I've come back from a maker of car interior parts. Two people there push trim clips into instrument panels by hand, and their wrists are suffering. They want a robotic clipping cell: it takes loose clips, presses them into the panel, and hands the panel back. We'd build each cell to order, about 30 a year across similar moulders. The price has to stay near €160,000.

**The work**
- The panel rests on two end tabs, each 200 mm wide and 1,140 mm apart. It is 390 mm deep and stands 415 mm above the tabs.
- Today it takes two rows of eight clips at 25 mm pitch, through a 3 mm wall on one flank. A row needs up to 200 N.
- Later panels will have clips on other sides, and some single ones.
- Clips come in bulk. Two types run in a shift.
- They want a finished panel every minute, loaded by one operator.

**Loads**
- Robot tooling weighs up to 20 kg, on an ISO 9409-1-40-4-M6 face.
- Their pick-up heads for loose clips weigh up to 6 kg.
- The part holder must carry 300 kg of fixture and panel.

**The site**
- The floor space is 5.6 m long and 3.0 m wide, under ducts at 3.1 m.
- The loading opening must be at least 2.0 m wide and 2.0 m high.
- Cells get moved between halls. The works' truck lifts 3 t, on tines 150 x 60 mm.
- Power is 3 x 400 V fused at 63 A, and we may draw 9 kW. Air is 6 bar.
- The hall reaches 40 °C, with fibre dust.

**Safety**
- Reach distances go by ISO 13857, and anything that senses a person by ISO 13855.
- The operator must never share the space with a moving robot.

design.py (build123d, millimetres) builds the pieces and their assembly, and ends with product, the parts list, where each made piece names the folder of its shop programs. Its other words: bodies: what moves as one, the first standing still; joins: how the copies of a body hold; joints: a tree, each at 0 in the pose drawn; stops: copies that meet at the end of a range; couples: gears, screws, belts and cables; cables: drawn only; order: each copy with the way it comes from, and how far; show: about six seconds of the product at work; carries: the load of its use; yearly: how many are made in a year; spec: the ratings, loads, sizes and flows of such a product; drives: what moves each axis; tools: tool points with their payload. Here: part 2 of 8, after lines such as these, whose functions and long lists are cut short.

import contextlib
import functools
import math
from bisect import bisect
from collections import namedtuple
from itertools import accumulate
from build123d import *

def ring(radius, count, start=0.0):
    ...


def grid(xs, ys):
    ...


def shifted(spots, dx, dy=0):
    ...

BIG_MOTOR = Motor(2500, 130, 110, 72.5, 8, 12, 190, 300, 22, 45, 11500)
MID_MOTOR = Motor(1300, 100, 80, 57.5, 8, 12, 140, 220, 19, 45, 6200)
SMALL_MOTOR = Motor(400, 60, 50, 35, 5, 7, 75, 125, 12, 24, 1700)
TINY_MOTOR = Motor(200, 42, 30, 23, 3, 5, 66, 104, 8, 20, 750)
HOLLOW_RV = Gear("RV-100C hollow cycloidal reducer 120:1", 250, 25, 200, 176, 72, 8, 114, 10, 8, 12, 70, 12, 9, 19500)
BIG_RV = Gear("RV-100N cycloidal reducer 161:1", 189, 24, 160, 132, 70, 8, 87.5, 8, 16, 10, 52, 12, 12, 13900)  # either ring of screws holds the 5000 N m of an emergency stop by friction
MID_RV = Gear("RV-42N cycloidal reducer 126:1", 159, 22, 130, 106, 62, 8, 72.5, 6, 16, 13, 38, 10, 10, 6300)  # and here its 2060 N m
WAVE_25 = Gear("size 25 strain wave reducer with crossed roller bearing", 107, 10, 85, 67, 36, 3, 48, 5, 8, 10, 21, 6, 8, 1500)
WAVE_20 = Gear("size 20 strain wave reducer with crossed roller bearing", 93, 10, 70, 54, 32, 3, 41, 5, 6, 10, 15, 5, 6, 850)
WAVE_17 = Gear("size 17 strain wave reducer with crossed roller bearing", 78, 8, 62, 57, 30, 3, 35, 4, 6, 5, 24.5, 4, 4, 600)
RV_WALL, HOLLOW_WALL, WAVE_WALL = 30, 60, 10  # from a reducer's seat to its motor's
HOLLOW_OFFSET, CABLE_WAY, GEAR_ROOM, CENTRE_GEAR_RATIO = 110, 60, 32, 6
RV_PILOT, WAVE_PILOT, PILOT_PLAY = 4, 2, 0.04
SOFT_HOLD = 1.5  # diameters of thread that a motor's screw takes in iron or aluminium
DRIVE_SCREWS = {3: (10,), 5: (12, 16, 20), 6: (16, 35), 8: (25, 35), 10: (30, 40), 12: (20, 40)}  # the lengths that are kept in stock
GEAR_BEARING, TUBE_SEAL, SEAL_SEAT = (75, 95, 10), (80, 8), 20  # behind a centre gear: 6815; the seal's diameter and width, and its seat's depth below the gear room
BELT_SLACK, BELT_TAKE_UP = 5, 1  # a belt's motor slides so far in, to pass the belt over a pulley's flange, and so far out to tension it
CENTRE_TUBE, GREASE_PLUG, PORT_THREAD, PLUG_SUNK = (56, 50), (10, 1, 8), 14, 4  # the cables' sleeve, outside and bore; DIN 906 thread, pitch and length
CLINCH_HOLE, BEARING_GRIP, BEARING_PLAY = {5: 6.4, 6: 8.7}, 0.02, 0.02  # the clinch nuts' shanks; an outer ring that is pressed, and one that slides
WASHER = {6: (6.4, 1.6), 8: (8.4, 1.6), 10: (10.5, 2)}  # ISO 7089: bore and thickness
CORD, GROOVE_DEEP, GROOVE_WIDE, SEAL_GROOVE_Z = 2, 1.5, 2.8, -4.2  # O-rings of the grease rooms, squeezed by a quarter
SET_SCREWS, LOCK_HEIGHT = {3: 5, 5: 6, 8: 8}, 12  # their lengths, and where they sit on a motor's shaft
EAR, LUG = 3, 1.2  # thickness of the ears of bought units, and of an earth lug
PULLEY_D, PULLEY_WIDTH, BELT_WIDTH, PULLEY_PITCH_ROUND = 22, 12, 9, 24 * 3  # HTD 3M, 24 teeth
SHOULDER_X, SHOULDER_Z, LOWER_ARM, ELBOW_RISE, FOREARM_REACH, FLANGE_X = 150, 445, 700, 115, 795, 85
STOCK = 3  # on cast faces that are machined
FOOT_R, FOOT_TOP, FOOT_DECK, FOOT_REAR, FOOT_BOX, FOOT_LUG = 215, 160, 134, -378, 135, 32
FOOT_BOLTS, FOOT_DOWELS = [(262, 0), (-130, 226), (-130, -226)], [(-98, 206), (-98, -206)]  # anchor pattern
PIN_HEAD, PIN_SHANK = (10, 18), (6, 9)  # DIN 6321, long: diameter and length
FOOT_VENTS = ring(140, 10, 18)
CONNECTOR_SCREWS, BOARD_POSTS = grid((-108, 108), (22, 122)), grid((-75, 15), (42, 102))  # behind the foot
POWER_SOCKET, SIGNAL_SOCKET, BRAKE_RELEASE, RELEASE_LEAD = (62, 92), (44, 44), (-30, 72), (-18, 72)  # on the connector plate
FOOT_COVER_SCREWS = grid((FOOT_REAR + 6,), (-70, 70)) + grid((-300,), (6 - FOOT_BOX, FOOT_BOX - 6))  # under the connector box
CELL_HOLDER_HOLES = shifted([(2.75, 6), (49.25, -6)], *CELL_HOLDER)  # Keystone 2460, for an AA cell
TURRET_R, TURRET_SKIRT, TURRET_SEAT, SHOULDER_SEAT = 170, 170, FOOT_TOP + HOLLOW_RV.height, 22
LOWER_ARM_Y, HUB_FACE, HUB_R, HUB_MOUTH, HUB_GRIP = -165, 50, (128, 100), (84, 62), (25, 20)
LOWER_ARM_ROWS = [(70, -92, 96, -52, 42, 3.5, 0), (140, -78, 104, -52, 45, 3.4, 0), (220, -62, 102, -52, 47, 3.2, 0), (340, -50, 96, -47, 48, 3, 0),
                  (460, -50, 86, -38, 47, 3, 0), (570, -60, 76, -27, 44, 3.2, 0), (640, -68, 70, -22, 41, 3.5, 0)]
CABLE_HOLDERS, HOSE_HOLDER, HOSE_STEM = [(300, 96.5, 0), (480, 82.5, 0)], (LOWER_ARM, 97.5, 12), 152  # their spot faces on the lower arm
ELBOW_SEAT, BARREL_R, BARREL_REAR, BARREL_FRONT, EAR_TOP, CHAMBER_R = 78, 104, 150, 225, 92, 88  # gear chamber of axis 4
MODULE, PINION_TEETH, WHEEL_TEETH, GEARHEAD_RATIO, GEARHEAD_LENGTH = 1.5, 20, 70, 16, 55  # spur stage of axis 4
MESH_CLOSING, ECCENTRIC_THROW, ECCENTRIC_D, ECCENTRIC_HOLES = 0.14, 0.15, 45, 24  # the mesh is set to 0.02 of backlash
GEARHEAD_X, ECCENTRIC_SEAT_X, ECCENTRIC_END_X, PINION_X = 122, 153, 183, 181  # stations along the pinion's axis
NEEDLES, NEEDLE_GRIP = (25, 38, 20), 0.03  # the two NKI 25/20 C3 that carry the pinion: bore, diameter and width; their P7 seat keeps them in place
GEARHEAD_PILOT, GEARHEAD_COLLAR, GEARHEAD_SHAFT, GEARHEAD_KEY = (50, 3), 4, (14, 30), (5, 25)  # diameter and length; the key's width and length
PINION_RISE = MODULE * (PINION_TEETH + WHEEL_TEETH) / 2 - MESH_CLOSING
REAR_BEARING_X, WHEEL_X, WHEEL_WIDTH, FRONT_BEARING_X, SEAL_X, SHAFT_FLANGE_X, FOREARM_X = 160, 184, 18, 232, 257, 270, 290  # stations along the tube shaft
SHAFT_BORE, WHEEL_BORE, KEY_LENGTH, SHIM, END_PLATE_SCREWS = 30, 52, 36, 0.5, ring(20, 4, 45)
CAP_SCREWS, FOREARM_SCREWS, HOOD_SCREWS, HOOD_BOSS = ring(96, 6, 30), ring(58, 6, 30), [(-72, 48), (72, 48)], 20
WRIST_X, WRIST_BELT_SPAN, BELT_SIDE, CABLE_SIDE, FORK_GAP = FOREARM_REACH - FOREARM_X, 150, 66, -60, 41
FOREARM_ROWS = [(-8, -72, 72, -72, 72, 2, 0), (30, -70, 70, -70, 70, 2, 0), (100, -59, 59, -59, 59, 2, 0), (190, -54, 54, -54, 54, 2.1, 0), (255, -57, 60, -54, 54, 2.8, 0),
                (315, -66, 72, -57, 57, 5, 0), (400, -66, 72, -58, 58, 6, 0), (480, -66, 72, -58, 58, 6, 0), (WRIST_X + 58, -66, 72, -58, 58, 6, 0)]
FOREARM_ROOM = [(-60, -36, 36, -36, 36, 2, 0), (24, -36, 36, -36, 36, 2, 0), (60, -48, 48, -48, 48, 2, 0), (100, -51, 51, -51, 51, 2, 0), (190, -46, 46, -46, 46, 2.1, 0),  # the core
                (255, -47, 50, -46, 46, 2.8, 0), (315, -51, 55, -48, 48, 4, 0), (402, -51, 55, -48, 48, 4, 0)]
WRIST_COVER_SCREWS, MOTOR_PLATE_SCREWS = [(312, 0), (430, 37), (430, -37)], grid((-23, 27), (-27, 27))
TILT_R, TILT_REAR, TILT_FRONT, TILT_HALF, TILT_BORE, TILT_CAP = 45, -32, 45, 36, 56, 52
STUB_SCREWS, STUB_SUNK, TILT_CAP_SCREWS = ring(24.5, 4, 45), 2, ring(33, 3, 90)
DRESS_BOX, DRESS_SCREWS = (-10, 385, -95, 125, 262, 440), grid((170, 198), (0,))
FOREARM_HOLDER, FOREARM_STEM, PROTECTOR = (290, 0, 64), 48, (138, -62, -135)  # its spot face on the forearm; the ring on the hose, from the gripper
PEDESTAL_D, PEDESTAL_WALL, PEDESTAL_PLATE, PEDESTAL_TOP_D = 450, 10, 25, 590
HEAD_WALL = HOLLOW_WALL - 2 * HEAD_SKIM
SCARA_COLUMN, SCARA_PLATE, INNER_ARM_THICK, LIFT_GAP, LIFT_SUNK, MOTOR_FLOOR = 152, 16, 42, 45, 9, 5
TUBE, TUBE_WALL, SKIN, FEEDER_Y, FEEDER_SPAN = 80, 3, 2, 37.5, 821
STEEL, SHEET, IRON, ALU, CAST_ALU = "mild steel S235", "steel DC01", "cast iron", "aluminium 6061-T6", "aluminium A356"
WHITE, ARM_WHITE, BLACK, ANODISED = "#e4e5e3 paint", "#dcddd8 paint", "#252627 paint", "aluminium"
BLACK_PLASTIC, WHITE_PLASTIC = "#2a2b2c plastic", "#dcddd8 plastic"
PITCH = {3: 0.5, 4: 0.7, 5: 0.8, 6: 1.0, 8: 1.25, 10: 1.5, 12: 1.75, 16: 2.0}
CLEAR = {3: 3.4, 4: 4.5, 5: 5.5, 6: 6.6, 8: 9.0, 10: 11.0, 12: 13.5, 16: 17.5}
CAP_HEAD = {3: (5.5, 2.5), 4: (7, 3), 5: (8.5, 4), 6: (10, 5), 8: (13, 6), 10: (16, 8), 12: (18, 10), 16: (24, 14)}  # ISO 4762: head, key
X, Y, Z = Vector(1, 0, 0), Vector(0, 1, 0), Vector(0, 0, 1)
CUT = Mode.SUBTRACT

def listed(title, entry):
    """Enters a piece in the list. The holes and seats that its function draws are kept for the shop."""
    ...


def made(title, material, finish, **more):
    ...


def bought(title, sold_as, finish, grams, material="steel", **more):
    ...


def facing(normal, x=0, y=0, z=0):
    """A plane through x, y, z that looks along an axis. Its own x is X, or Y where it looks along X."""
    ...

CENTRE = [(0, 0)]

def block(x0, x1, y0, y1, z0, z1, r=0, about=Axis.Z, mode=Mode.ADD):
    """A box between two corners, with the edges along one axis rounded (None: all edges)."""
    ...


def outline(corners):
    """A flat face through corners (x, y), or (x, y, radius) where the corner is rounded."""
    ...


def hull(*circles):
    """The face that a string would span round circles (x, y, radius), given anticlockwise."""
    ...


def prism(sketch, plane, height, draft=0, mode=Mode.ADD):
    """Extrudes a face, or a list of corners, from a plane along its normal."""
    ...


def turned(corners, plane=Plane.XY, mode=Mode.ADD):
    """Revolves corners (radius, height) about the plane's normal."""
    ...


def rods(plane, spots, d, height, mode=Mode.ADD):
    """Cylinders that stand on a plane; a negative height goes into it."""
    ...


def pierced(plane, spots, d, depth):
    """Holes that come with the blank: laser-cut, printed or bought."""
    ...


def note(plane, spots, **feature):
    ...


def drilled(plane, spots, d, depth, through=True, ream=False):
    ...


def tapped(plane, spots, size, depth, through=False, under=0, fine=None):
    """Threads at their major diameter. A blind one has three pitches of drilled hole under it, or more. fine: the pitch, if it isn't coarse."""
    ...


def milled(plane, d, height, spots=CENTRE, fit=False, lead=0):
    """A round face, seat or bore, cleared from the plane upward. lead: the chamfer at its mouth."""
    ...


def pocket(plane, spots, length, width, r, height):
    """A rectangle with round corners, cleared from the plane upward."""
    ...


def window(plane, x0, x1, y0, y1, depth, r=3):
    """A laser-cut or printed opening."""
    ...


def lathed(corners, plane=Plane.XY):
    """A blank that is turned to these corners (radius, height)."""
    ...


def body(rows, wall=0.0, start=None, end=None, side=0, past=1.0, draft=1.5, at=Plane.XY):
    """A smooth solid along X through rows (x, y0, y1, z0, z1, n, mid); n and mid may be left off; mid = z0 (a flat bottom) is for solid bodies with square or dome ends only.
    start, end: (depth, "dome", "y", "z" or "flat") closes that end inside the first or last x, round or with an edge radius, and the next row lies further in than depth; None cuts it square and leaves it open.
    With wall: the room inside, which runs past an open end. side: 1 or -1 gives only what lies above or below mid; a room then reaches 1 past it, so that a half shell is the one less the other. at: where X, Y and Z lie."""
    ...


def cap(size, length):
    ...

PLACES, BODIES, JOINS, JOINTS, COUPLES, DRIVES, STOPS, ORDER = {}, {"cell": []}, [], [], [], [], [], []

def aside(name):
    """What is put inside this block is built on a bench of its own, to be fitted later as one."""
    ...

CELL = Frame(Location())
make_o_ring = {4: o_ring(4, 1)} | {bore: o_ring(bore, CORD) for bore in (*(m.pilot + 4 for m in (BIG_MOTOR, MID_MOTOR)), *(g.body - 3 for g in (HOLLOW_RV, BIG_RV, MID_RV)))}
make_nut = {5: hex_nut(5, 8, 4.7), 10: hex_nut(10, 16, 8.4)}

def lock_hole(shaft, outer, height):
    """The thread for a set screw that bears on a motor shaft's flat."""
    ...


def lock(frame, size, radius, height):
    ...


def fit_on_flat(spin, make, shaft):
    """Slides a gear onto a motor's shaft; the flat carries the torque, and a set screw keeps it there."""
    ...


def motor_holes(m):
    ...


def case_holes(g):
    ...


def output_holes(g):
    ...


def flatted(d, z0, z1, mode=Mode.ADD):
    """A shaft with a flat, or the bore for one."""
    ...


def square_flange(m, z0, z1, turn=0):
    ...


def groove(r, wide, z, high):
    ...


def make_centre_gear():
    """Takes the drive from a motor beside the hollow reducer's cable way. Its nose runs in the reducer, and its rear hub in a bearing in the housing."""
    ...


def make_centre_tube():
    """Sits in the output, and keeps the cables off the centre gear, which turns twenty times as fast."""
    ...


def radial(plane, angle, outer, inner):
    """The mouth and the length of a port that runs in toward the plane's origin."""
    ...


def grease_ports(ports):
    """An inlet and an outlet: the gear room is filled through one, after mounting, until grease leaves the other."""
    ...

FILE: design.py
@bought("Tube seal", f"radial shaft seal {CENTRE_TUBE[0]}x{TUBE_SEAL[0]}x{TUBE_SEAL[1]} NBR", "black rubber", 30, "rubber NBR")
def make_tube_seal():
    """Its lip runs on the centre tube and shuts the gear room off from the cable way. Its open side looks up, at the grease."""
    lip, r, wide = CENTRE_TUBE[0] / 2 - 0.3, TUBE_SEAL[0] / 2, TUBE_SEAL[1]
    with BuildPart() as seal:
        turned([(r, wide), (r, 0), (lip + 2.3, 0), (lip, wide - 3), (lip, wide - 2), (lip + 2.3, wide - 1), (lip + 4.3, 2), (r - 2.5, 2), (r - 2.5, wide)])
    return seal.part


def input_gear(title, g, m, wall):
    """The reducer's input gear or wave generator, on the motor's flatted shaft. Drawn from the motor's flange."""
    @bought(title, g.name, "steel", 160 if g is HOLLOW_RV else 0.03 * g.grams)
    def make_input():
        d, top = (31, wall - 12) if g is HOLLOW_RV else (0.4 * g.output, wall + 0.55 * g.height)
        with BuildPart() as gear:
            rods(Plane.XY.offset(6), CENTRE, d, top - 6)
            flatted(m.shaft, 6, min(m.reach + 1, top), CUT)
            lock_hole(m.shaft, d, LOCK_HEIGHT)
        return gear.part
    return make_input


make_waist_pinion = input_gear("Waist pinion", HOLLOW_RV, BIG_MOTOR, HOLLOW_WALL)
make_positioner_pinion = input_gear("Positioner pinion", HOLLOW_RV, MID_MOTOR, HEAD_WALL)
make_shoulder_sun = input_gear("Shoulder sun gear", BIG_RV, BIG_MOTOR, RV_WALL)
make_elbow_sun = input_gear("Elbow sun gear", MID_RV, MID_MOTOR, RV_WALL)
make_wave_generator_17 = input_gear("Wave generator 17", WAVE_17, TINY_MOTOR, WAVE_WALL)
make_wave_generator_20 = input_gear("Wave generator 20", WAVE_20, TINY_MOTOR, WAVE_WALL)
make_wave_generator_25 = input_gear("Wave generator 25", WAVE_25, SMALL_MOTOR, SCARA_PLATE)


def motor_plane(seat, g, wall):
    """Where the motor of a reducer on this seat has its flange."""
    return seat.shift_origin(seat.from_local_coords((-HOLLOW_OFFSET if g is HOLLOW_RV else 0, 0))).offset(-wall)


def reverse(plane):
    return Plane(plane.origin, x_dir=plane.x_dir, z_dir=-plane.z_dir)


def drive_seat(seat, g, m, wall):
    """Cuts the pilots and threads of a reducer and its motor into the two sides of a wall."""
    back = reverse(motor_plane(seat, g, wall))
    deep = GEAR_ROOM if g is HOLLOW_RV else g.spigot + 0.5
    milled(seat.offset(-g.spigot - 0.5), g.body, g.spigot + 0.5, fit=True, lead=0.5)
    if g is HOLLOW_RV:
        milled(seat.offset(-deep), g.body - 6, deep - g.spigot - 0.5)
        _, outer, wide = GEAR_BEARING
        milled(seat.offset(-deep - wide), outer + BEARING_PLAY, wide, fit=True, lead=0.5)
        milled(seat.offset(-deep - wide - 1), outer - 6, 1)  # the shoulder bears on the outer ring only
        milled(seat.offset(-deep - SEAL_SEAT), TUBE_SEAL[0], SEAL_SEAT - wide - 1, fit=True, lead=0.5)
        milled(back.offset(-4), m.pilot, 4, fit=True, lead=0.5)
        milled(back.offset(8 - wall), 40, wall - 12)
    else:
        milled(seat.offset(-wall), m.pilot, wall - deep, fit=True)  # in line with the reducer's seat
        milled(back.offset(-0.5), m.pilot, 0.5, lead=0.5)
    thin = wall == WAVE_WALL
    tapped(seat, case_holes(g), g.screw, SCARA_PLATE if thin else max(2 * g.screw + 1, g.hold + 2), through=thin)
    tapped(back, motor_holes(m), m.screw, wall - deep if thin else min(15, wall - deep - 4.5), through=thin)


def output_seat(face, g, thick):
    """Cuts the pilot for a reducer's output into a face, and the holes for its screws through what is left of the wall."""
    deep = RV_PILOT if g.height > 50 else WAVE_PILOT
    milled(face.offset(-deep), g.output + PILOT_PLAY, deep, fit=True, lead=0.5)
    drilled(face.offset(-deep), [(x, -y) for x, y in output_holes(g)], CLEAR[g.out_screw], thick)


def screw_for(size, grip, hold):
    """The shortest stock cap screw that holds by at least so much thread."""
    return cap(size, next(n for n in DRIVE_SCREWS[size] if n >= grip + hold))


def fit_drive(joint, link, turning, seat, unit, motor, make_input, wall, ratio, rating, housing=None):
    """Screws a reducer to one side of a wall and its motor to the other. turning: the frame that the output goes with, on the same seat. housing: takes a hollow reducer's seal."""
    g, m, front = unit.size, motor.size, link.on(seat)
    members = [front.lay(unit.case), turning.lay(unit.output)]
    driven, driver = members[turning.body == joint], joint
    if g is HOLLOW_RV:
        centre = front.hinge(driver := joint + " centre gear", Plane.XY)
        members += [centre.lay(make_centre_gear), turning.lay(make_centre_tube)]
        COUPLES.append(dict(follows=driver, drive=joint, ratio=ratio / CENTRE_GEAR_RATIO, between=[members[2], driven], unit=True))
        driven, ratio = members[2], -CENTRE_GEAR_RATIO
        front.put(make_tube_seal, Pos(0, 0, -GEAR_ROOM - SEAL_SEAT), travel=150, press=[housing])
    with aside(joint + " reducer"):
        front.fit(members)
        if g.body - 3 in make_o_ring:
            front.put(make_o_ring[g.body - 3], Pos(0, 0, SEAL_GROOVE_Z), -Z, 40)
        if g is HOLLOW_RV:
            behind = Pos(0, 0, -GEAR_ROOM - GEAR_BEARING[2])
            front.fit(rings := [front.lay(bearing_6815.outer, behind), centre.lay(bearing_6815.inner, behind)], -Z, 30)
            JOINS.append([rings[1], members[2], "press"])
    front.fit(joint + " reducer", Z, 150)
    front.screw(screw_for(g.screw, g.thick, g.hold), Plane.XY.offset(g.thick), case_holes(g), sunk=g.height - g.thick)
    back = link.on(motor_plane(seat, g, wall))
    with aside(joint + " motor"):
        parts, spin = motor.lay(back, joint)
        back.fit(parts)
        if m.pilot + 4 in make_o_ring:
            back.put(make_o_ring[m.pilot + 4], Pos(0, 0, CORD / 2 - GROOVE_DEEP), travel=60)
        gear = fit_on_flat(spin, make_input, m.shaft)
    back.fit(joint + " motor", -Z, 200)
    back.screw(screw_for(m.screw, m.plate, SOFT_HOLD * m.screw), facing(-Z, z=-m.plate), motor_holes(m))
    COUPLES.append(dict(follows=joint + " rotor", drive=driver, ratio=ratio, between=[gear, driven], unit=True))
    DRIVES.append(dict(joint=joint, by=parts[:2], brake=True, **dict(zip(("rated", "peak", "speed"), rating))))


def screw_to_output(turning, g, grip, sunk=0):
    turning.screw(screw_for(g.out_screw, grip, g.out_screw), Plane.XY.offset(g.height + grip), output_holes(g), sunk=sunk)


def unit(title, sold_as, finish, grams, size, material="steel", detail=None, across=False):
    width, height, depth = size
    x, y = (width / 2 + 10, 0) if across else (0, height / 2 + 10)

    @bought(title, sold_as, finish, grams, material)
    def make_unit():
        with BuildPart() as part:
            block(-width / 2, width / 2, -height / 2, height / 2, 0, depth, min(width, height) / 16)
            block(-x - 8, x + 8, -y - 8, y + 8, 0, EAR, 4)
            if detail:
                detail(width / 2, height / 2, depth)
            pierced(Plane.XY.offset(EAR), make_unit.ears, CLEAR[5], EAR)
        return part.part
    make_unit.ears, make_unit.size = [(-x, -y), (x, y)], size
    return make_unit


def ear_holes(units):
    return [spot for make, x, y in units for spot in shifted(make.ears, x, y)]


def mount(wall, units, travel=250, sideways=0, length=8):
    """Screws units (make, x, y) to a wall."""
    for make, x, y in units:
        wall.put(make, Pos(x, y), travel=travel)
        wall.screw(cap(5, length), facing(Z, x, y, EAR), make.ears, sideways)


def clinch_nut(size, d, high):
    @listed(f"Clinch nut M{size}", dict(bought=f"CLINCH M{size}"))
    def make_clinch():
        with BuildPart() as nut:
            turned([(size / 2, -0.9), (CLINCH_HOLE[size] / 2, -0.9), (CLINCH_HOLE[size] / 2, 0), (d / 2, 0), (d / 2, high), (size / 2, high)])
        return nut.part
    return make_clinch


make_clinch_nut = {5: clinch_nut(5, 8.7, 2), 6: clinch_nut(6, 11, 4)}


@listed("Clinch stud M5", dict(bought="STUD M5x12"))
def make_clinch_stud():
    with BuildPart() as stud:
        turned([(0, 0), (2.5, 0), (2.5, 11.4), (1.9, 12), (0, 12)])
    return stud.part


def clinched(frame, make, local, back, spots, way=Z, travel=300, weld=(), size=5, studs=()):
    """Fits a sheet whose nuts and studs were pressed in on the bench. back: the face that they lie on, looking into the sheet."""
    with aside(group := f"sheet {len(ORDER)}"):
        sheet = frame.put(make, local, weld=weld)
        for spot in spots:
            frame.on(back).put(make_clinch_nut[size], Pos(*spot) * Rot(180, 0, 0), -Z, 10, press=[sheet])
        for spot in studs:
            frame.on(back).put(make_clinch_stud, Pos(*spot, SKIN) * Rot(180, 0, 0), Z, 15, press=[sheet])
    frame.fit(group, way, travel)
    return sheet


@functools.cache
def washer(size):
    bore, thick = WASHER[size]

    @listed(f"Washer M{size}", dict(bought=f"ISO7089 M{size}"))
    def make_washer():
        with BuildPart() as disc:
            turned([(bore / 2, 0), (size, 0), (size, thick), (bore / 2, thick)])
        return disc.part
    return make_washer


def screw_on_washers(frame, size, length, plane, spots, head=cap):
    frame.on(plane).fit([frame.on(plane).lay(washer(size), Pos(*s)) for s in spots], Z, 40)
    frame.screw(head(size, length), plane.offset(WASHER[size][1]), spots)


@bought("Earth lug", "toothed ring lug M5, 6 mm2", "tin", 3, "copper")
def make_earth_lug():
    """Its lead leaves along X."""
    with BuildPart() as lug:
        prism(hull((0, 0, 5), (12, 0, 3)), Plane.XY, LUG)
        rods(facing(X, 8, z=3.5), CENTRE, 6, 10)
        pierced(Plane.XY.offset(LUG), CENTRE, 5.3, LUG)
    return lug.part


def earth_point(frame, plane, turn=0, on_stud=False):
    """A lug with a screw or nut of its own, on a spot that is masked from the paint. Gives the stations where its lead ends."""
    spot = frame.on(plane.location * Rot(0, 0, turn))
    spot.put(make_earth_lug, travel=40)
    if on_stud:
        spot.put(make_nut[5], Pos(0, 0, LUG), travel=40)
    else:
        spot.screw(cap(5, 8), Plane.XY.offset(LUG), CENTRE)
    return spot, (45, 0, 8, -X), (18, 0, 3.5, -X)


def ball_bearing(name, bore, outer, wide, grams):
    """Outer and inner ring of a sealed deep-groove bearing, standing on z = 0."""
    middle = (bore + outer) / 4

    @bought(f"Bearing {name} outer", f"ball bearing {name}-2RS {bore}x{outer}x{wide}", "steel", 0.6 * grams)
    def make_outer():
        with BuildPart() as race:
            turned([(middle + 0.03, 0), (outer / 2, 0, 0.6), (outer / 2, wide, 0.6), (middle + 0.03, wide), (middle + 0.03, 0.7 * wide), (middle + 1.53, wide / 2), (middle + 0.03, 0.3 * wide)])
        return race.part

    @bought(f"Bearing {name} inner", f"ball bearing {name}-2RS {bore}x{outer}x{wide}", "steel", 0.4 * grams)
    def make_inner():
        with BuildPart() as race:
            turned([(bore / 2, 0, 0.6), (middle, 0), (middle, 0.3 * wide), (middle + 1.5, wide / 2), (middle, 0.7 * wide), (middle, wide), (bore / 2, wide, 0.6)])
        return race.part

    return namedtuple("Bearing", "outer inner")(make_outer, make_inner)


bearing_6014, bearing_6010, bearing_6812 = ball_bearing("6014", 70, 110, 20, 600), ball_bearing("6010", 50, 80, 16, 260), ball_bearing("6812", 60, 78, 10, 105)
bearing_6815 = ball_bearing("6815", *GEAR_BEARING, 150)


def pulley_rim(d):
    edge = (PULLEY_WIDTH - BELT_WIDTH) / 2 - 0.5
    return [(d / 2 + 2.5, 0), (d / 2 + 2.5, edge), (d / 2, edge), (d / 2, PULLEY_WIDTH - edge), (d / 2 + 2.5, PULLEY_WIDTH - edge), (d / 2 + 2.5, PULLEY_WIDTH)]


@bought("Pulley 24", "toothed pulley HTD 3M 24 teeth, bore 8 with flat and M3 cross hole", ANODISED, 14, "aluminium")
def make_pulley():
    with BuildPart() as pulley:
        turned([(0, 0), *pulley_rim(PULLEY_D), (0, PULLEY_WIDTH)])
        flatted(TINY_MOTOR.shaft, 0, PULLEY_WIDTH, CUT)
        lock_hole(TINY_MOTOR.shaft, PULLEY_D, PULLEY_WIDTH / 2)
    return pulley.part


def fit_pulley(shaft, height, way=Z):
    """Slides a pulley on and locks it with a set screw on the shaft's flat."""
    name = shaft.put(make_pulley, Pos(0, 0, height), way, 30)
    lock(shaft, 3, 0.4 * TINY_MOTOR.shaft, height + PULLEY_WIDTH / 2)
    return name


BELT_TRAVEL, BELT_MIDDLE = BELT_SLACK + BELT_TAKE_UP, (BELT_SLACK - BELT_TAKE_UP) / 2


def belt_slots(plane, spots, width, r, height):
    """Slots in which a belt's motor, its pilot or its screws slide along X."""
    pocket(plane, shifted(spots, BELT_MIDDLE), width + BELT_TRAVEL, width, r, height)


def belt(title, d0, d1, span):
    length = 2 * span + PULLEY_PITCH_ROUND * (d0 + d1) / (2 * PULLEY_D) + (d1 - d0) ** 2 / (4 * span)

    @bought(title, f"toothed belt HTD 3M x {BELT_WIDTH}, {3 * round(length / 3)} long", "black rubber", 10, "rubber")
    def make_belt():
        with BuildPart() as band:
            base = Plane.XY.offset((PULLEY_WIDTH - BELT_WIDTH) / 2)
            prism(hull((0, 0, d0 / 2 + 1.5), (span, 0, d1 / 2 + 1.5)), base, BELT_WIDTH)
            prism(hull((0, 0, d0 / 2), (span, 0, d1 / 2)), base, BELT_WIDTH, mode=CUT)
        return band.part
    return make_belt


# ================================================================ the six-axis arm
FOOT_CONNECTORS = facing(-X, x=FOOT_REAR)
WAIST_SEAT = facing(-Z, z=TURRET_SEAT)
SHOULDER = facing(-Y, SHOULDER_X, -SHOULDER_SEAT, SHOULDER_Z)
ELBOW = facing(-Y, y=-ELBOW_SEAT)
HUB_INNER = (LOWER_ARM_Y + SHOULDER_SEAT + BIG_RV.height - RV_PILOT, LOWER_ARM_Y + ELBOW_SEAT + MID_RV.height - RV_PILOT)
TILT_REDUCER = facing(-Y, y=BELT_SIDE)
FLANGE_SEAT = Plane((TILT_FRONT, 0, 0), x_dir=Z, z_dir=X)
TURRET_PORTS = [radial(WAIST_SEAT.offset(-18), a, TURRET_R - 5, 95) for a in (90, 270)] + [radial(SHOULDER.offset(-19), a, 126, 53) for a in (90, -22.5)]


def both_ways(face, plane, up, down, draft=2):
    """A boss that crosses the parting, with draft to either side."""
    prism(face, plane, up, draft)
    extrude(plane * face, down, dir=-plane.z_dir, taper=draft)


def core_print(plane, r, length):
    """The end of a round core, pointed so that it draws."""
    turned([(0, 0), (r, 0), (r, length), (0, length + 0.3 * r)], plane)


@functools.cache
def foot_outside():
    with BuildPart() as foot:
        turned([(0, -STOCK), (FOOT_R, -STOCK), (FOOT_R - 8, FOOT_TOP - 8, 22), (128, FOOT_TOP + 1), (118, FOOT_TOP + RV_PILOT + STOCK), (0, FOOT_TOP + RV_PILOT + STOCK)])
        with BuildPart() as rear:
            prism([(FOOT_REAR - 12, -FOOT_BOX), (-100, -FOOT_BOX), (-100, FOOT_BOX), (FOOT_REAR - 12, FOOT_BOX)], Plane.XY.offset(-STOCK), 148, 2)
            fillet(rear.edges().filter_by(Axis.X).group_by(Axis.Z)[-1], 14)
        for x, y in FOOT_BOLTS:
            prism(hull((x, y, 34), (0.5 * x, 0.5 * y, 85)), Plane.XY.offset(-STOCK), FOOT_LUG + 2 * STOCK, 5)
    return foot.part


@functools.cache
def foot_core():
    with BuildPart() as core:
        turned([(0, -50), (FOOT_R - 18, -50), (FOOT_R - 12, -STOCK), (FOOT_R - 20, FOOT_DECK - STOCK, 14), (CABLE_WAY / 2 + 1, FOOT_DECK - STOCK), (CABLE_WAY / 2, FOOT_TOP + 45), (0, FOOT_TOP + 45)])
        both_ways(outline([(FOOT_REAR + 12, 12 - FOOT_BOX, 12), (-100, 12 - FOOT_BOX), (-100, FOOT_BOX - 12), (FOOT_REAR + 12, FOOT_BOX - 12, 12)]), Plane.XY.offset(-STOCK), FOOT_DECK - 1, 47)
        block(FOOT_REAR - 5, FOOT_REAR + 25, -92, 92, 30, 114, 10, Axis.X)
        prism([(FOOT_REAR - 50, -150), (FOOT_REAR, -150), (FOOT_REAR, 150), (FOOT_REAR - 50, 150)], Plane.XY.offset(-STOCK), 165)
    return core.part

@made("Foot", IRON, ARM_WHITE)
def make_foot():
    with BuildPart() as foot:
        add(foot_outside())
        add(foot_core(), mode=CUT)
        drilled(Plane.XY.offset(FOOT_TOP + 2), FOOT_VENTS, 9, 32)  # they take the machining clamps, and then lie under the turret's skirt
        pocket(facing(-Z), [(-42, 0)], 740, 530, 25, STOCK)
        milled(facing(-Z, z=FOOT_DECK), 168, STOCK)
        milled(Plane.XY.offset(FOOT_TOP + RV_PILOT), 246, STOCK)
        output_seat(Plane.XY.offset(FOOT_TOP + RV_PILOT), HOLLOW_RV, FOOT_TOP - FOOT_DECK)
        milled(Plane.XY.offset(FOOT_LUG), 34, STOCK, FOOT_BOLTS)
        drilled(facing(-Z), [(x, -y) for x, y in FOOT_BOLTS], CLEAR[16], FOOT_LUG)
        drilled(facing(-Z), [(x, -y) for x, y in FOOT_DOWELS], PIN_HEAD[0] + 0.02, PIN_HEAD[1] + 1, through=False, ream=True)
        tapped(facing(-Z), FOOT_COVER_SCREWS, 4, 10)
        tapped(FOOT_CONNECTORS, [(x, -y) for x, y in CONNECTOR_SCREWS], 5, 17, through=True)
    return foot.part


@made("Foot cover", SHEET, ARM_WHITE)
def make_foot_cover():
    """Closes the connector box where it overhangs the pedestal"""
    with BuildPart() as cover:
        block(FOOT_REAR, -FOOT_R, -FOOT_BOX, FOOT_BOX, 0, SKIN, 4)
        rods(Plane.XY, CENTRE, PEDESTAL_TOP_D + 2, SKIN, CUT)
        pierced(Plane.XY.offset(SKIN), FOOT_COVER_SCREWS, CLEAR[4], SKIN)
    return cover.part


def release_buttons(w, h, d):
    rods(Plane.XY.offset(d), grid((-18, 0, 18), (-9, 9)), 11, 3)


make_brake_release = unit("Brake release", "brake release unit 24 V with six guarded buttons", BLACK_PLASTIC, 120, (60, 44, 16), "PBT-GF30", release_buttons, across=True)
RELEASE_UNITS = [(make_brake_release, *BRAKE_RELEASE)]


@made("Connector plate", STEEL, ARM_WHITE)
def make_connector_plate():
    with BuildPart() as plate:
        prism([(-120, 10, 8), (120, 10, 8), (120, 134, 8), (-120, 134, 8)], Plane.XY, 3)
        top = Plane.XY.offset(3)
        pierced(top, CONNECTOR_SCREWS, CLEAR[5], 3)
        pierced(top, BOARD_POSTS, CLEAR[3], 3)
        pierced(top, [POWER_SOCKET], 32.2, 3)
        pierced(top, [SIGNAL_SOCKET], 16.2, 3)
        pierced(top, [RELEASE_LEAD], 10, 3)
        pierced(top, ear_holes(RELEASE_UNITS), CLINCH_HOLE[5], 3)
    return plate.part


@bought("Harness socket", "keyed circular panel socket M32, 35 poles, 20 A", "nickel", 110, "brass", threads=[{"male": True, "d": 32, "pitch": 1.5, "from": [0, 0, 3], "to": [0, 0, -12]}])
def make_harness_socket():
    with BuildPart() as socket:
        turned([(0, -12), (16, -12), (16, 3), (19, 3), (19, 8), (15, 8), (15, 34), (11, 34), (11, 20), (0, 20)])
        block(10, 12, -1.5, 1.5, 20, 34)
    return socket.part


@bought("Resolver socket", "keyed circular panel socket M16, 8 poles, 2 A", "nickel", 25, "brass", threads=[{"male": True, "d": 16, "pitch": 1.5, "from": [0, 0, 3], "to": [0, 0, -12]}])
def make_resolver_socket():
    """Too small for the power plug."""
    with BuildPart() as socket:
        turned([(0, -12), (8, -12), (8, 3), (10.5, 3), (10.5, 6), (8, 6), (8, 24), (6, 24), (6, 14), (0, 14)])
        block(5, 7, -1, 1, 14, 24)
    return socket.part


def lock_nut(d, across):
    @bought(f"Lock nut M{d}", f"lock nut M{d} x 1.5", "nickel", round(0.4 * d), "brass", threads=[{"male": False, "d": d, "pitch": 1.5, "from": [0, 0, 0], "to": [0, 0, -5]}])
    def make_thin_nut():
        with BuildPart() as nut:
            with BuildSketch():
                RegularPolygon(across / 2, 6, major_radius=False)
                Circle(d / 2, mode=CUT)
            extrude(amount=-5)
        return nut.part
    return make_thin_nut


make_lock_nut = {16: lock_nut(16, 20), 32: lock_nut(32, 36), 40: lock_nut(40, 46)}


@made("Resolver board", "FR4", "green plastic")
def make_resolver_board():
    """It carries a socket for each resolver and for the bus, their exciter, and the 3.6 V AA lithium cell that keeps the revolution counters while the power is off."""
    with BuildPart() as board:
        prism([(-81, 36, 2), (21, 36, 2), (21, 108, 2), (-81, 108, 2)], Plane.XY, 1.6)
        pierced(Plane.XY.offset(1.6), BOARD_POSTS, 3.2, 1.6)
        pierced(Plane.XY.offset(1.6), CELL_HOLDER_HOLES, 2.65, 1.6)
    return board.part


@bought("Board spacer", "brass spacer M3 x 18, tapped at both ends", "brass", 3, "brass")
def make_board_spacer():
    with BuildPart() as spacer:
        with BuildSketch():
            RegularPolygon(2.75, 6, major_radius=False)
        extrude(amount=18)
        tapped(Plane.XY.offset(18), CENTRE, 3, 18, through=True)
    return spacer.part


def turret_ear(shrink=0):
    return hull((SHOULDER_X, SHOULDER_Z, 125 - shrink), (78, 262, 40 - shrink), (122, 262, 40 - shrink))


@functools.cache
def turret_outside():
    pad = TURRET_SEAT + HOLLOW_WALL + 2
    with BuildPart() as turret:
        turned([(0, TURRET_SKIRT - 6), (120, TURRET_SKIRT - 6), (TURRET_R, TURRET_SKIRT - 2), (TURRET_R - 10, pad - 22, 28), (0, pad - 8)])
        turned([(0, TURRET_SEAT - 12), (98, TURRET_SEAT + 8, 14), (96, pad, 5), (0, pad + 8)], Plane.XY.shift_origin((-HOLLOW_OFFSET, 0, 0)))
        turned([(0, pad - 26), (58, pad - 24), (55, pad - 2, 5), (0, pad + 2)])  # over the centre tube's seal
        with BuildPart() as ear:
            both_ways(turret_ear(), Plane.XZ, SHOULDER_SEAT + STOCK, 66, 3)
            fillet(ear.faces().sort_by(Axis.Y)[-1].edges(), 9)
        floor = RV_WALL - SHOULDER_SEAT + STOCK
        prism(hull((SHOULDER_X, SHOULDER_Z, 100), (98, 322, 32)), Plane.XZ.offset(-70), 70 - floor, 7, CUT)
    return turret.part


@functools.cache
def turret_core():
    with BuildPart() as core:
        turned([(0, 105), (134, 130), (134, TURRET_SEAT - STOCK, 4), (94, TURRET_SEAT - STOCK), (94, TURRET_SEAT + GEAR_ROOM - STOCK, 3), (CABLE_WAY / 2, TURRET_SEAT + GEAR_ROOM - STOCK), (CABLE_WAY / 2, 325), (0, 335)])
    return core.part


@made("Turret", IRON, ARM_WHITE)
def make_turret():
    with BuildPart() as turret:
        add(turret_outside())
        add(turret_core(), mode=CUT)
        milled(facing(-Z, z=TURRET_SKIRT), 2 * TURRET_R + 10, 6)
        milled(WAIST_SEAT, HOLLOW_RV.flange + 6, STOCK)
        milled(reverse(motor_plane(WAIST_SEAT, HOLLOW_RV, HOLLOW_WALL)), 204, 11)
        drive_seat(WAIST_SEAT, HOLLOW_RV, BIG_MOTOR, HOLLOW_WALL)
        milled(SHOULDER, 200, STOCK)
        milled(reverse(SHOULDER.offset(-RV_WALL)), 168, STOCK)
        drive_seat(SHOULDER, BIG_RV, BIG_MOTOR, RV_WALL)
        grease_ports(TURRET_PORTS)
    return turret.part


@functools.cache
def lower_arm_outside():
    with BuildPart() as arm:
        add(body(LOWER_ARM_ROWS))
        for x, r, inner in zip((0, LOWER_ARM), HUB_R, HUB_INNER):
            turned([(0, inner - STOCK), (r - 4, inner - STOCK, 10), (r, 0), (r - 3, HUB_FACE + STOCK, 14), (0, HUB_FACE + STOCK)], Plane.XY.shift_origin((x, 0, 0)))
    return arm.part


@functools.cache
def lower_arm_core():
    with BuildPart() as core:
        add(body(LOWER_ARM_ROWS, 9))
        for x, r, mouth, inner, grip in zip((0, LOWER_ARM), HUB_R, HUB_MOUTH, HUB_INNER, HUB_GRIP):
            floor = inner + RV_PILOT + grip + STOCK
            turned([(0, inner - 40), (18, inner - 40), (20, floor), (r - 16, floor, 6), (r - 16, 29, 6), (mouth, 29), (mouth, HUB_FACE + STOCK), (mouth - 3, HUB_FACE + 45), (0, HUB_FACE + 45)], Plane.XY.shift_origin((x, 0, 0)))
    return core.part


def hub_screws(k):
    return ring(HUB_MOUTH[k] + 11, 4, 45)


@made("Lower arm", IRON, ARM_WHITE)
def make_lower_arm():
    """Along X from axis 2; Z looks away from the turret."""
    with BuildPart() as arm:
        add(lower_arm_outside())
        add(lower_arm_core(), mode=CUT)
        for k, (x, g) in enumerate(((0, BIG_RV), (LOWER_ARM, MID_RV))):
            inner, outer = facing(-Z, x, z=HUB_INNER[k]), facing(Z, x, z=HUB_FACE)
            milled(inner, 2 * HUB_R[k] - 4, STOCK)
            milled(outer, 2 * HUB_R[k] - 4, STOCK)
            milled(facing(Z, x, z=HUB_INNER[k] + RV_PILOT + HUB_GRIP[k]), 2 * g.out_circle + CAP_HEAD[g.out_screw][0] + 2, STOCK)
            output_seat(inner, g, HUB_GRIP[k])
            tapped(outer, hub_screws(k), 5, 10)
        for spot, size in zip((*CABLE_HOLDERS, HOSE_HOLDER), (8, 8, 12)):
            milled(facing(Y, *spot), 2 * size + 4, 4)
            tapped(facing(Y, *spot), CENTRE, size, 1.5 * size, through=True)
    return arm.part


def hub_cover(k):
    r = HUB_MOUTH[k] + 20
    with BuildPart() as cover:
        turned([(0, 0), (r, 0), (r, 3), (r - 1, 4), (r - 18, 4), (r - 30, 11, 20), (0, 11)])
        pierced(Plane.XY.offset(4), hub_screws(k), CLEAR[5], 4)
    return cover.part


@made("Shoulder cover", "PETG", WHITE_PLASTIC)
def make_shoulder_cover():
    return hub_cover(0)


@made("Elbow cover", "PETG", WHITE_PLASTIC)
def make_elbow_cover():
    return hub_cover(1)


def holder(stem, eye, stud):
    """An eye for a cable or hose, on a stem whose shoulder is drawn down on a spot face."""
    with BuildPart() as part:
        turned([(0, -stud - 2), (stud / 2, -stud - 2), (stud / 2, 0), (stud + 1, 0), (stud + 1, 8), (9, 8), (9, stem), (0, stem)])
        turned([(eye / 2, -14), (eye / 2 + 8, -14), (eye / 2 + 8, 14), (eye / 2, 14)], facing(X, z=stem + eye / 2 + 3))
    return part.part


def stud_thread(size, length):
    return [{"male": True, "d": size, "pitch": PITCH[size], "from": [0, 0, 0], "to": [0, 0, -length]}]


@bought("Cable holder", "cable holder 30 with swivel eye and M8 stud", WHITE_PLASTIC, 45, "PA6", threads=stud_thread(8, 10))
def make_cable_holder():
    return holder(13, 32, 8)


@bought("Hose holder", "hose holder 52 with swivel eye, on a steel stem with M12 stud", BLACK_PLASTIC, 350, threads=stud_thread(12, 14))
def make_hose_holder():
    return holder(HOSE_STEM, 54, 12)


@bought("Forearm holder", "hose holder 52 with swivel eye, on a short steel stem with M12 stud", BLACK_PLASTIC, 190, threads=stud_thread(12, 14))
def make_forearm_holder():
    """The hose slides in it, so that the retraction unit takes up what the wrist doesn't need."""
    return holder(FOREARM_STEM, 54, 12)


ROLL_AXIS = facing(X, z=ELBOW_RISE)
DRESS_PAD = ELBOW_RISE + BARREL_R
ELBOW_PORTS = [radial(ELBOW.offset(-19), a, 98, 38) for a in (180, 270)] + [radial(ROLL_AXIS.offset(WHEEL_X + 11), a, BARREL_R + 3, CHAMBER_R - 2) for a in (45, -30)]


@functools.cache
def elbow_outside():
    with BuildPart() as housing:
        with BuildPart() as ear:
            both_ways(hull((0, 0, 99), (172, 52, 47)), Plane.XZ, ELBOW_SEAT + STOCK, 40)
            fillet(ear.faces().sort_by(Axis.Y)[-1].edges() + ear.faces().sort_by(Axis.Y)[0].edges(), 8)
        turned([(0, BARREL_REAR - 16), (BARREL_R + 2, BARREL_REAR - 6), (BARREL_R + 2, BARREL_FRONT + 2), (0, BARREL_FRONT + 12)], ROLL_AXIS)
    return housing.part


@functools.cache
def elbow_core():
    floor = ELBOW_SEAT - RV_WALL - STOCK
    with BuildPart() as core:
        turned([(0, 100), (33, 100), (33, WHEEL_X - 5), (CHAMBER_R - STOCK, WHEEL_X - 5, 3), (CHAMBER_R - STOCK, BARREL_FRONT + 5), (60, BARREL_FRONT + 45), (0, BARREL_FRONT + 65)], ROLL_AXIS)
        prism([(-45, -125), (BARREL_REAR - STOCK, -125), (BARREL_REAR - STOCK, 125), (-45, 125)], Plane.XY.offset(EAR_TOP), 145)
        prism(hull((0, 0, 80), (112, 36, 36)), Plane.XZ.offset(-110), 110 + floor)
    return core.part


@made("Elbow housing", CAST_ALU, ARM_WHITE)
def make_elbow_housing():
    """Axis 3 is Y, and axis 4 runs along X above it."""
    front, rear = ROLL_AXIS.offset(BARREL_FRONT), facing(-X, ECCENTRIC_SEAT_X, ECCENTRIC_THROW, ELBOW_RISE + PINION_RISE)
    wall = ECCENTRIC_END_X - ECCENTRIC_SEAT_X
    with BuildPart() as housing:
        add(elbow_outside())
        add(elbow_core(), mode=CUT)
        milled(ELBOW, 170, STOCK)
        milled(reverse(ELBOW.offset(-RV_WALL)), 136, STOCK)
        drive_seat(ELBOW, MID_RV, MID_MOTOR, RV_WALL)
        milled(front, 2 * BARREL_R + 14, 5)
        milled(ROLL_AXIS.offset(WHEEL_X - 8), 2 * CHAMBER_R, BARREL_FRONT - WHEEL_X + 8, fit=True, lead=0.5)
        milled(ROLL_AXIS.offset(REAR_BEARING_X - SHIM), 80 + BEARING_PLAY, 16 + SHIM, fit=True, lead=0.5)
        tapped(front, CAP_SCREWS, 6, 15)
        milled(rear, 84, ECCENTRIC_SEAT_X - BARREL_REAR + STOCK)
        milled(rear.offset(-wall - 1), ECCENTRIC_D, wall + 1, fit=True, lead=0.5)
        tapped(rear, motor_holes(SMALL_MOTOR), 5, 14)
        tapped(facing(-X, BARREL_REAR - STOCK, z=ELBOW_RISE), [(x, -y) for x, y in HOOD_SCREWS], 5, 12)
        pocket(facing(Z, z=DRESS_PAD - 1), [(190, 0)], 100, 60, 12, 4)
        tapped(facing(Z, z=DRESS_PAD - 1), DRESS_SCREWS, 6, 16, through=True)
        grease_ports(ELBOW_PORTS)
    return housing.part


REAR_NEEDLES_Z, FRONT_NEEDLES_Z = GEARHEAD_COLLAR + 1, PINION_X - GEARHEAD_X - NEEDLES[2]


@made("Mesh eccentric", "steel C45", "blackened steel")
def make_mesh_eccentric():
    """Carries the pinion of axis 4 in two needle bearings, so that the gearhead on its back gives only torque. It is turned from hole to hole until the mesh has no play"""
    r, seat, long = (ECCENTRIC_D - PILOT_PLAY) / 2, ECCENTRIC_SEAT_X - GEARHEAD_X, ECCENTRIC_END_X - GEARHEAD_X
    (pilot, deep), lip, off = GEARHEAD_PILOT, PINION_X - GEARHEAD_X, [(-ECCENTRIC_THROW, 0)]
    with BuildPart() as bush:
        lathed([(17.5, 0), (40.5, 0), (41, 0.5), (41, seat), (r, seat), (r, long - 0.5), (r - 0.5, long), (17.5, long)])
        milled(facing(-Z, z=deep + 0.5), pilot, deep + 0.5, off, fit=True, lead=0.5)
        milled(facing(-Z, z=lip), NEEDLES[1] - NEEDLE_GRIP, lip - deep - 0.5, off, fit=True, lead=0.5)
        drilled(facing(-Z), ring(SMALL_MOTOR.circle, ECCENTRIC_HOLES), CLEAR[5], seat)
    return bush.part


def needle_bearing(name, bore, outer, wide, grams):
    """The outer ring with its needles, and the inner ring, standing on z = 0."""
    sold_as, race = f"needle roller bearing {name} {bore}x{outer}x{wide} C3", bore / 2 + 2

    @bought(f"Bearing {name} outer", sold_as, "steel", 0.7 * grams)
    def make_outer():
        with BuildPart() as rollers:
            turned([(race + 0.03, 0), (outer / 2, 0, 0.3), (outer / 2, wide, 0.3), (race + 0.03, wide)])
        return rollers.part

    @bought(f"Bearing {name} inner", sold_as, "steel", 0.3 * grams)
    def make_inner():
        with BuildPart() as sleeve:
            turned([(bore / 2, 0, 0.3), (race, 0), (race, wide), (bore / 2, wide, 0.3)])
        return sleeve.part

    return namedtuple("Bearing", "outer inner")(make_outer, make_inner)


bearing_nki25 = needle_bearing("NKI25", *NEEDLES, 80)
HOOD_ROWS = [(-90, -62, 62, 0, 126, 3, 0), (-48, -74, 74, 0, 131, 3, 0), (50, -90, 90, 0, 135, 2.8, 0), (BARREL_REAR - STOCK, -100, 100, 0, 135, 2.7, 0)]


@made("Motor hood", "PETG", WHITE_PLASTIC)
def make_motor_hood():
    """Covers motor 4 and the harness behind the barrel; it stands on the ear's flat top."""
    face, rise = BARREL_REAR - STOCK, ELBOW_RISE - EAR_TOP - 0.5
    rows = [(x, y0, y1, -z1, z1, n, mid) for x, y0, y1, _, z1, n, mid in HOOD_ROWS]
    with BuildPart() as hood:
        add(body(rows, side=1, draft=0))
        add(body([(rows[0][0] + 4, *rows[0][1:]), *rows[1:]], 3, side=1, draft=0), mode=CUT)
        for y, z in HOOD_SCREWS:
            block(face - HOOD_BOSS, face, y * 0.86, y * 1.24, z + rise - 14, z + rise + 7)
            block(-70, 42, y * 0.6, y * 1.5, z + rise - 7, z + rise + 7, 6, Axis.Y, CUT)  # vent, through which the driver reaches the screw
            pierced(facing(-X, face - HOOD_BOSS, y, z + rise), CENTRE, CLEAR[5], HOOD_BOSS)
        window(facing(-X, rows[0][0]), -20, 20, -46, 2, 6, 8)
    return hood.part


GEARHEAD = "planetary gearbox 60, 16:1, with a keyed shaft of 14"


@bought("Gearhead case", GEARHEAD, ANODISED, 700)
def make_gearhead_case():
    pilot, high = (GEARHEAD_PILOT[0] - PILOT_PLAY) / 2, GEARHEAD_PILOT[1]
    with BuildPart() as case:
        square_flange(SMALL_MOTOR, -7, 0)
        square_flange(SMALL_MOTOR, -GEARHEAD_LENGTH, 12 - GEARHEAD_LENGTH, 45)
        turned([(0, -GEARHEAD_LENGTH), (29, -GEARHEAD_LENGTH), (29, 0), (pilot, 0), (pilot, high), (0, high)])
        turned([(0, high), (10.02, high), (10.02, -9.9), (20.1, -9.9), (20.1, -26), (10.5, -26), (10.5, 3 - GEARHEAD_LENGTH), (25, 3 - GEARHEAD_LENGTH), (25, -GEARHEAD_LENGTH), (0, -GEARHEAD_LENGTH)], mode=CUT)
        pierced(Plane.XY, motor_holes(SMALL_MOTOR), CLEAR[5], 7)
        tapped(facing(-Z, z=-GEARHEAD_LENGTH), ring(SMALL_MOTOR.circle, 4), 5, 12, through=True)
    return case.part


@bought("Gearhead output", GEARHEAD, "steel", 250)
def make_gearhead_output():
    (d, long), (key, key_long), start = GEARHEAD_SHAFT, GEARHEAD_KEY, GEARHEAD_COLLAR
    with BuildPart() as output:
        turned([(0, -20.5), (10.5, -20.5), (10.5, -25.9), (20, -25.9), (20, -10), (10, -10), (10, start), (d / 2 + 0.005, start), (d / 2 + 0.005, start + long - 0.5), (d / 2 - 0.5, start + long), (0, start + long)])
        block(d / 2 - 3, d / 2 + 2, -key / 2, key / 2, start + 2, start + 2 + key_long)  # its key
        tapped(Plane.XY.offset(start + long), CENTRE, 5, 14)
    return output.part


@bought("Gearhead sun", GEARHEAD, "steel", 50)
def make_gearhead_sun():
    with BuildPart() as sun:
        rods(Plane.XY.offset(6), CENTRE, 20, 28)
        flatted(SMALL_MOTOR.shaft, 6, SMALL_MOTOR.reach + 1, CUT)
        lock_hole(SMALL_MOTOR.shaft, 20, LOCK_HEIGHT)
    return sun.part


def spur_outline(teeth):
    """Involute teeth of 20 degrees, with a tooth on +X."""
    pitch_r, base = MODULE * teeth / 2, MODULE * teeth / 2 * math.cos(math.radians(20))
    root, tip, involute = pitch_r - 1.25 * MODULE, pitch_r + MODULE, lambda r: math.tan(a := math.acos(min(base / r, 1))) - a
    half = lambda r: (math.pi * MODULE / 2 - 0.06) / (2 * pitch_r) + involute(pitch_r) - involute(r)
    flank = [root + (tip - root) * k / 4 for k in range(5)]
    return [(r * math.cos(a := math.tau * k / teeth + side * half(r)), r * math.sin(a)) for k in range(teeth) for side in (-1, 1) for r in flank[::-side]]


def spur_teeth(teeth, width, z0, z1, bore, key, keyway):
    """Cuts teeth from z = 0 up in a blank that reaches from z0 to z1. key: its width and its height from the axis. keyway: where it starts and ends."""
    prism(spur_outline(teeth), Plane.XY.offset(z0), z1 - z0, mode=Mode.INTERSECT)
    block(0, key[1], -key[0] / 2, key[0] / 2, *keyway, mode=CUT)
    note(Plane.XY, CENTRE, kind="teeth", module=MODULE, teeth=teeth, width=width, key=key[0], key_to=key[1], bore=bore, keyway=keyway)


PINION_WIDTH, PINION_JOURNAL = WHEEL_X + WHEEL_WIDTH + 2 - PINION_X, PINION_X - GEARHEAD_X - GEARHEAD_COLLAR
PINION_SOCKET = GEARHEAD_SHAFT[1] + 3 - PINION_JOURNAL


@made("Roll pinion", "alloy steel 42CrMo4", "steel")
def make_roll_pinion():
    """Cut on its own shaft, whose far end is pressed and keyed on the gearhead's."""
    tip, journal, bore, end, eye = MODULE * (PINION_TEETH + 2) / 2, NEEDLES[0] / 2 + 0.005, GEARHEAD_SHAFT[0] / 2, -PINION_JOURNAL, CLEAR[5] / 2
    with BuildPart() as pinion:
        lathed([(bore + 0.5, end), (journal - 0.5, end), (journal, end + 0.5), (journal, 0), (tip, 0), (tip, PINION_WIDTH), (eye, PINION_WIDTH), (eye, PINION_SOCKET), (bore, PINION_SOCKET), (bore, end + 0.5)])
        spur_teeth(PINION_TEETH, PINION_WIDTH, end, PINION_WIDTH, 2 * bore, (GEARHEAD_KEY[0], bore + 2.3), (end, PINION_SOCKET - 3))
    return pinion.part


@made("Roll wheel", "alloy steel 42CrMo4", "steel")
def make_roll_wheel():
    """Its hubs reach from one bearing's inner ring to the other's."""
    tip, bore, z0, z1 = MODULE * (WHEEL_TEETH + 2) / 2, WHEEL_BORE / 2, REAR_BEARING_X + 16 - WHEEL_X, FRONT_BEARING_X - WHEEL_X
    with BuildPart() as wheel:
        lathed([(bore + 0.5, z0), (32, z0), (32, 0), (tip, 0), (tip, WHEEL_WIDTH), (42, WHEEL_WIDTH), (42, z1), (bore + 0.5, z1), (bore, z1 - 0.5), (bore, z0 + 0.5)])
        spur_teeth(WHEEL_TEETH, WHEEL_WIDTH, z0, z1, WHEEL_BORE, (10, bore + 3.3), (z0, z1))
    return wheel.part


@bought("Wheel key", f"parallel key DIN 6885 A 10x8x{KEY_LENGTH}", "steel", 22)
def make_wheel_key():
    with BuildPart() as key:
        with BuildSketch():
            SlotOverall(KEY_LENGTH, 10)
        extrude(amount=8)
    return key.part


@made("Shaft end plate", STEEL, "zinc steel")
def make_shaft_end_plate():
    """Clamps both inner rings and the wheel against the tube shaft's collar."""
    with BuildPart() as plate:
        rods(Plane.XY, CENTRE, 58, 4)
        pierced(Plane.XY.offset(4), CENTRE, SHAFT_BORE - 4, 4)
        pierced(Plane.XY.offset(4), END_PLATE_SCREWS, CLEAR[5], 4)
    return plate.part


@bought("Bearing shim", "shim ring 70x79.8, picked from 0.2 to 0.8 for no end play", "steel", 5)
def make_bearing_shim():
    with BuildPart() as shim:
        turned(groove(35, 4.9, 0, SHIM))
    return shim.part


KEY_SEAT = Plane((WHEEL_BORE / 2 - 5, 0, WHEEL_X + 20), x_dir=Z, z_dir=X)


@made("Tube shaft", "alloy steel 42CrMo4", "steel")
def make_tube_shaft():
    """Along Z, measured from axis 3."""
    start, seat, collar, eye, wheel = REAR_BEARING_X + 0.5, FRONT_BEARING_X + 0.5, FRONT_BEARING_X + 20, SHAFT_BORE / 2, WHEEL_BORE / 2 - 0.01
    with BuildPart() as shaft:
        lathed([(eye, start), (24.3, start), (25.005, start + 0.7), (25.005, start + 16), (wheel, start + 17), (wheel, seat), (34.3, seat), (35.005, seat + 0.7),
                (35.005, collar), (39, collar), (40, collar + 2), (40, SHAFT_FLANGE_X), (71, SHAFT_FLANGE_X), (72, SHAFT_FLANGE_X + 1), (72, FOREARM_X), (42 - PILOT_PLAY / 2, FOREARM_X),
                (42 - PILOT_PLAY / 2, FOREARM_X + 2.5), (41.5, FOREARM_X + 3), (eye, FOREARM_X + 3)])
        tapped(facing(-Z, z=start), END_PLATE_SCREWS, 5, 11)
        under = facing(-Z, z=SHAFT_FLANGE_X)
        drilled(under, FOREARM_SCREWS, CLEAR[8], FOREARM_X - SHAFT_FLANGE_X)
        drilled(under, FOREARM_SCREWS, 14, 9, through=None)
        pocket(KEY_SEAT, CENTRE, KEY_LENGTH + 0.1, 9.98, 4.98, 5.1)  # DIN 6885, tight seat P9
    return shaft.part


@made("Bearing cap", ALU, ARM_WHITE)
def make_bearing_cap():
    spigot, shoulder, seat = CHAMBER_R - 0.06, FRONT_BEARING_X + 20, (110 - BEARING_GRIP) / 2
    with BuildPart() as lid:
        lathed([(55.5, BARREL_FRONT - 6), (spigot - 0.5, BARREL_FRONT - 6), (spigot, BARREL_FRONT - 5.5), (spigot, BARREL_FRONT), (BARREL_R + 1, BARREL_FRONT), (BARREL_R + 1, BARREL_FRONT + 10), (BARREL_R - 1, BARREL_FRONT + 12),
                (88, BARREL_FRONT + 12), (72, SEAL_X + 10), (53, SEAL_X + 10), (52.5, SEAL_X + 9), (52.5, SEAL_X), (49, SEAL_X), (49, shoulder), (seat, shoulder), (seat, BARREL_FRONT - 5.5)])
        drilled(Plane.XY.offset(BARREL_FRONT + 12), CAP_SCREWS, CLEAR[6], 12)
    return lid.part


@bought("Lip seal", "radial shaft seal 80x105x10 NBR", "black rubber", 60, "rubber NBR")
def make_lip_seal():
    with BuildPart() as seal:
        turned([(52.5, 0), (52.5, 10), (42, 10), (39.7, 4), (39.7, 3), (42, 2), (44, 8), (50, 8), (50, 0)])
    return seal.part


@functools.cache
def forearm_outside():
    with BuildPart() as forearm:
        add(body(FOREARM_ROWS, end=(58, "y")))
        prism([(-6, 0), (-3, 80), (-20, 80), (-20, -80), (-3, -80)], Plane.XZ.offset(-80), 160, mode=CUT)
        turned([(0, -14), (19, -14), (17, 2), (0, 2)], facing(Z, *FOREARM_HOLDER))
    return forearm.part


@functools.cache
def forearm_core():
    with BuildPart() as core:
        add(body(FOREARM_ROOM, start=(20, "dome")))
        for way in (Y, -Y):
            core_print(facing(way, WRIST_X - WRIST_BELT_SPAN), 27, 100)
            core_print(facing(way, WRIST_X), 32, 100)
        both_ways(outline([(WRIST_X - 94, -FORK_GAP - 1.5, 8), (WRIST_X + 90, -FORK_GAP - 1.5, 8), (WRIST_X + 90, FORK_GAP + 1.5, 8), (WRIST_X - 94, FORK_GAP + 1.5, 8)]), Plane.XY, 85, 85, 1.2)
    return core.part

@made("Forearm", CAST_ALU, ARM_WHITE)
def make_forearm():
    """Along X from the tube shaft's flange; it ends in the wrist's fork."""
    rear, belt_side, cable_side = facing(-X), facing(Y, y=BELT_SIDE), facing(-Y, y=CABLE_SIDE)
    motor = WRIST_X - WRIST_BELT_SPAN
    with BuildPart() as forearm:
        add(forearm_outside())
        add(forearm_core(), mode=CUT)
        milled(rear, 154, 6)
        milled(rear.offset(-4), 84, 4, fit=True, lead=0.5)
        tapped(rear, FOREARM_SCREWS, 8, 16)
        for side in (belt_side, cable_side):
            pocket(side, [(WRIST_X - 85, 0)], 310, 130, 25, 7)
            tapped(side, WRIST_COVER_SCREWS, 4, 7)
        milled(belt_side.offset(-WAVE_20.thick), WAVE_20.flange + 1, WAVE_20.thick, [(WRIST_X, 0)])
        milled(facing(Y, y=FORK_GAP - 1), WAVE_20.body, BELT_SIDE - WAVE_20.thick - FORK_GAP + 1, [(WRIST_X, 0)], fit=True, lead=0.5)
        tapped(belt_side.offset(-WAVE_20.thick), shifted(case_holes(WAVE_20), WRIST_X), 5, 15.5, through=True)
        belt_slots(belt_side.offset(-14), [(motor, 0)], 55, 24, 14)
        tapped(belt_side, shifted(MOTOR_PLATE_SCREWS, motor), 4, 8.5)
        milled(cable_side.offset(-14), 78 - BEARING_GRIP, 14, [(WRIST_X, 0)], fit=True, lead=0.5)
        milled(facing(-Y, y=1 - FORK_GAP), 73, -CABLE_SIDE - 13 - FORK_GAP, [(WRIST_X, 0)])
        milled(facing(Z, *FOREARM_HOLDER), 38, 2)
        tapped(facing(Z, *FOREARM_HOLDER), CENTRE, 12, 19, through=True)
    return forearm.part


def wrist_cover(height):
    nose, tail = WRIST_X, WRIST_X - WRIST_BELT_SPAN
    with BuildPart() as cover:
        prism(hull((tail - 2, 0, 49), (nose, 0, 52)), Plane.XY, height)
        chamfer(cover.faces().sort_by(Axis.Z)[-1].edges(), 4)
        prism(hull((tail, 0, 46), (nose, 0, 48)), Plane.XY, height - 3, mode=CUT)
        rods(Plane.XY, WRIST_COVER_SCREWS, 12, height - 2)
        rods(Plane.XY.offset(5), WRIST_COVER_SCREWS, 8, height, CUT)
        pierced(Plane.XY.offset(5), WRIST_COVER_SCREWS, CLEAR[4], 5)
    return cover.part


@made("Belt cover", "PA12", WHITE_PLASTIC)
def make_belt_cover():
    return wrist_cover(25)


@made("Cable cover", "PA12", WHITE_PLASTIC)
def make_cable_cover():
    return wrist_cover(12)


@made("Motor plate", STEEL, "zinc steel")
def make_motor_plate():
    """Carries motor 5; it slides on its slots to let the belt on and to tension it."""
    with BuildPart() as plate:
        prism([(x, y, 6) for x, y in grid((-34, 33), (-33,)) + grid((33, -34), (33,))], Plane.XY, 3)
        top = Plane.XY.offset(3)
        pierced(top, CENTRE, TINY_MOTOR.pilot + 0.2, 3)
        with BuildSketch():
            with Locations(*shifted(MOTOR_PLATE_SCREWS, -BELT_MIDDLE)):
                SlotCenterToCenter(BELT_TRAVEL, CLEAR[4])
        extrude(amount=3, mode=CUT)
        tapped(top, motor_holes(TINY_MOTOR), 3, 3, through=True)
    return plate.part


@bought("Wave input shaft", WAVE_20.name, "steel", 70)
def make_wave_input_shaft():
    with BuildPart() as shaft:
        turned([(0, -6), (6, -6), (6, -2), (0.2 * WAVE_20.output + 0.47, -2), (0.2 * WAVE_20.output + 0.47, 18), (0, 18)])
        flatted(TINY_MOTOR.shaft, -6 - PULLEY_WIDTH, -6)
    return shaft.part


make_wrist_belt = belt("Wrist belt", PULLEY_D, PULLEY_D, WRIST_BELT_SPAN)


@made("Tilt housing", ALU, ARM_WHITE)
def make_tilt_housing():
    """Axis 5 is Y, axis 6 is X."""
    floor, r = TILT_FRONT - WAVE_WALL, WAVE_17.flange / 2
    drive, stub = facing(Y, y=TILT_HALF), facing(-Y, y=-TILT_HALF)
    with BuildPart() as housing:
        lathed([(TILT_BORE / 2 + 0.5, TILT_REAR), (TILT_R - 3, TILT_REAR), (TILT_R, TILT_REAR + 3), (TILT_R, floor), (TILT_R - 2, floor + 2), (r + 0.3, floor + 2), (r, floor + 1.7), (r, floor),
                (TILT_BORE / 2, floor), (TILT_BORE / 2, TILT_REAR + 0.5)], facing(X))
        for side in (drive, stub):
            pocket(side, [(4.5, 0)], 110, 80, 12, TILT_R - TILT_HALF)
        output_seat(drive, WAVE_20, 5)
        milled(stub.offset(-TILT_HALF - 29), 40, TILT_HALF + 29, fit=True, lead=0.5)
        tapped(stub, STUB_SCREWS, 4, 16, through=True)
        tapped(FLANGE_SEAT.offset(-WAVE_WALL), case_holes(WAVE_17), 4, 9)
        tapped(facing(-X, TILT_REAR), [(x, -y) for x, y in TILT_CAP_SCREWS], 3, 7)
    return housing.part
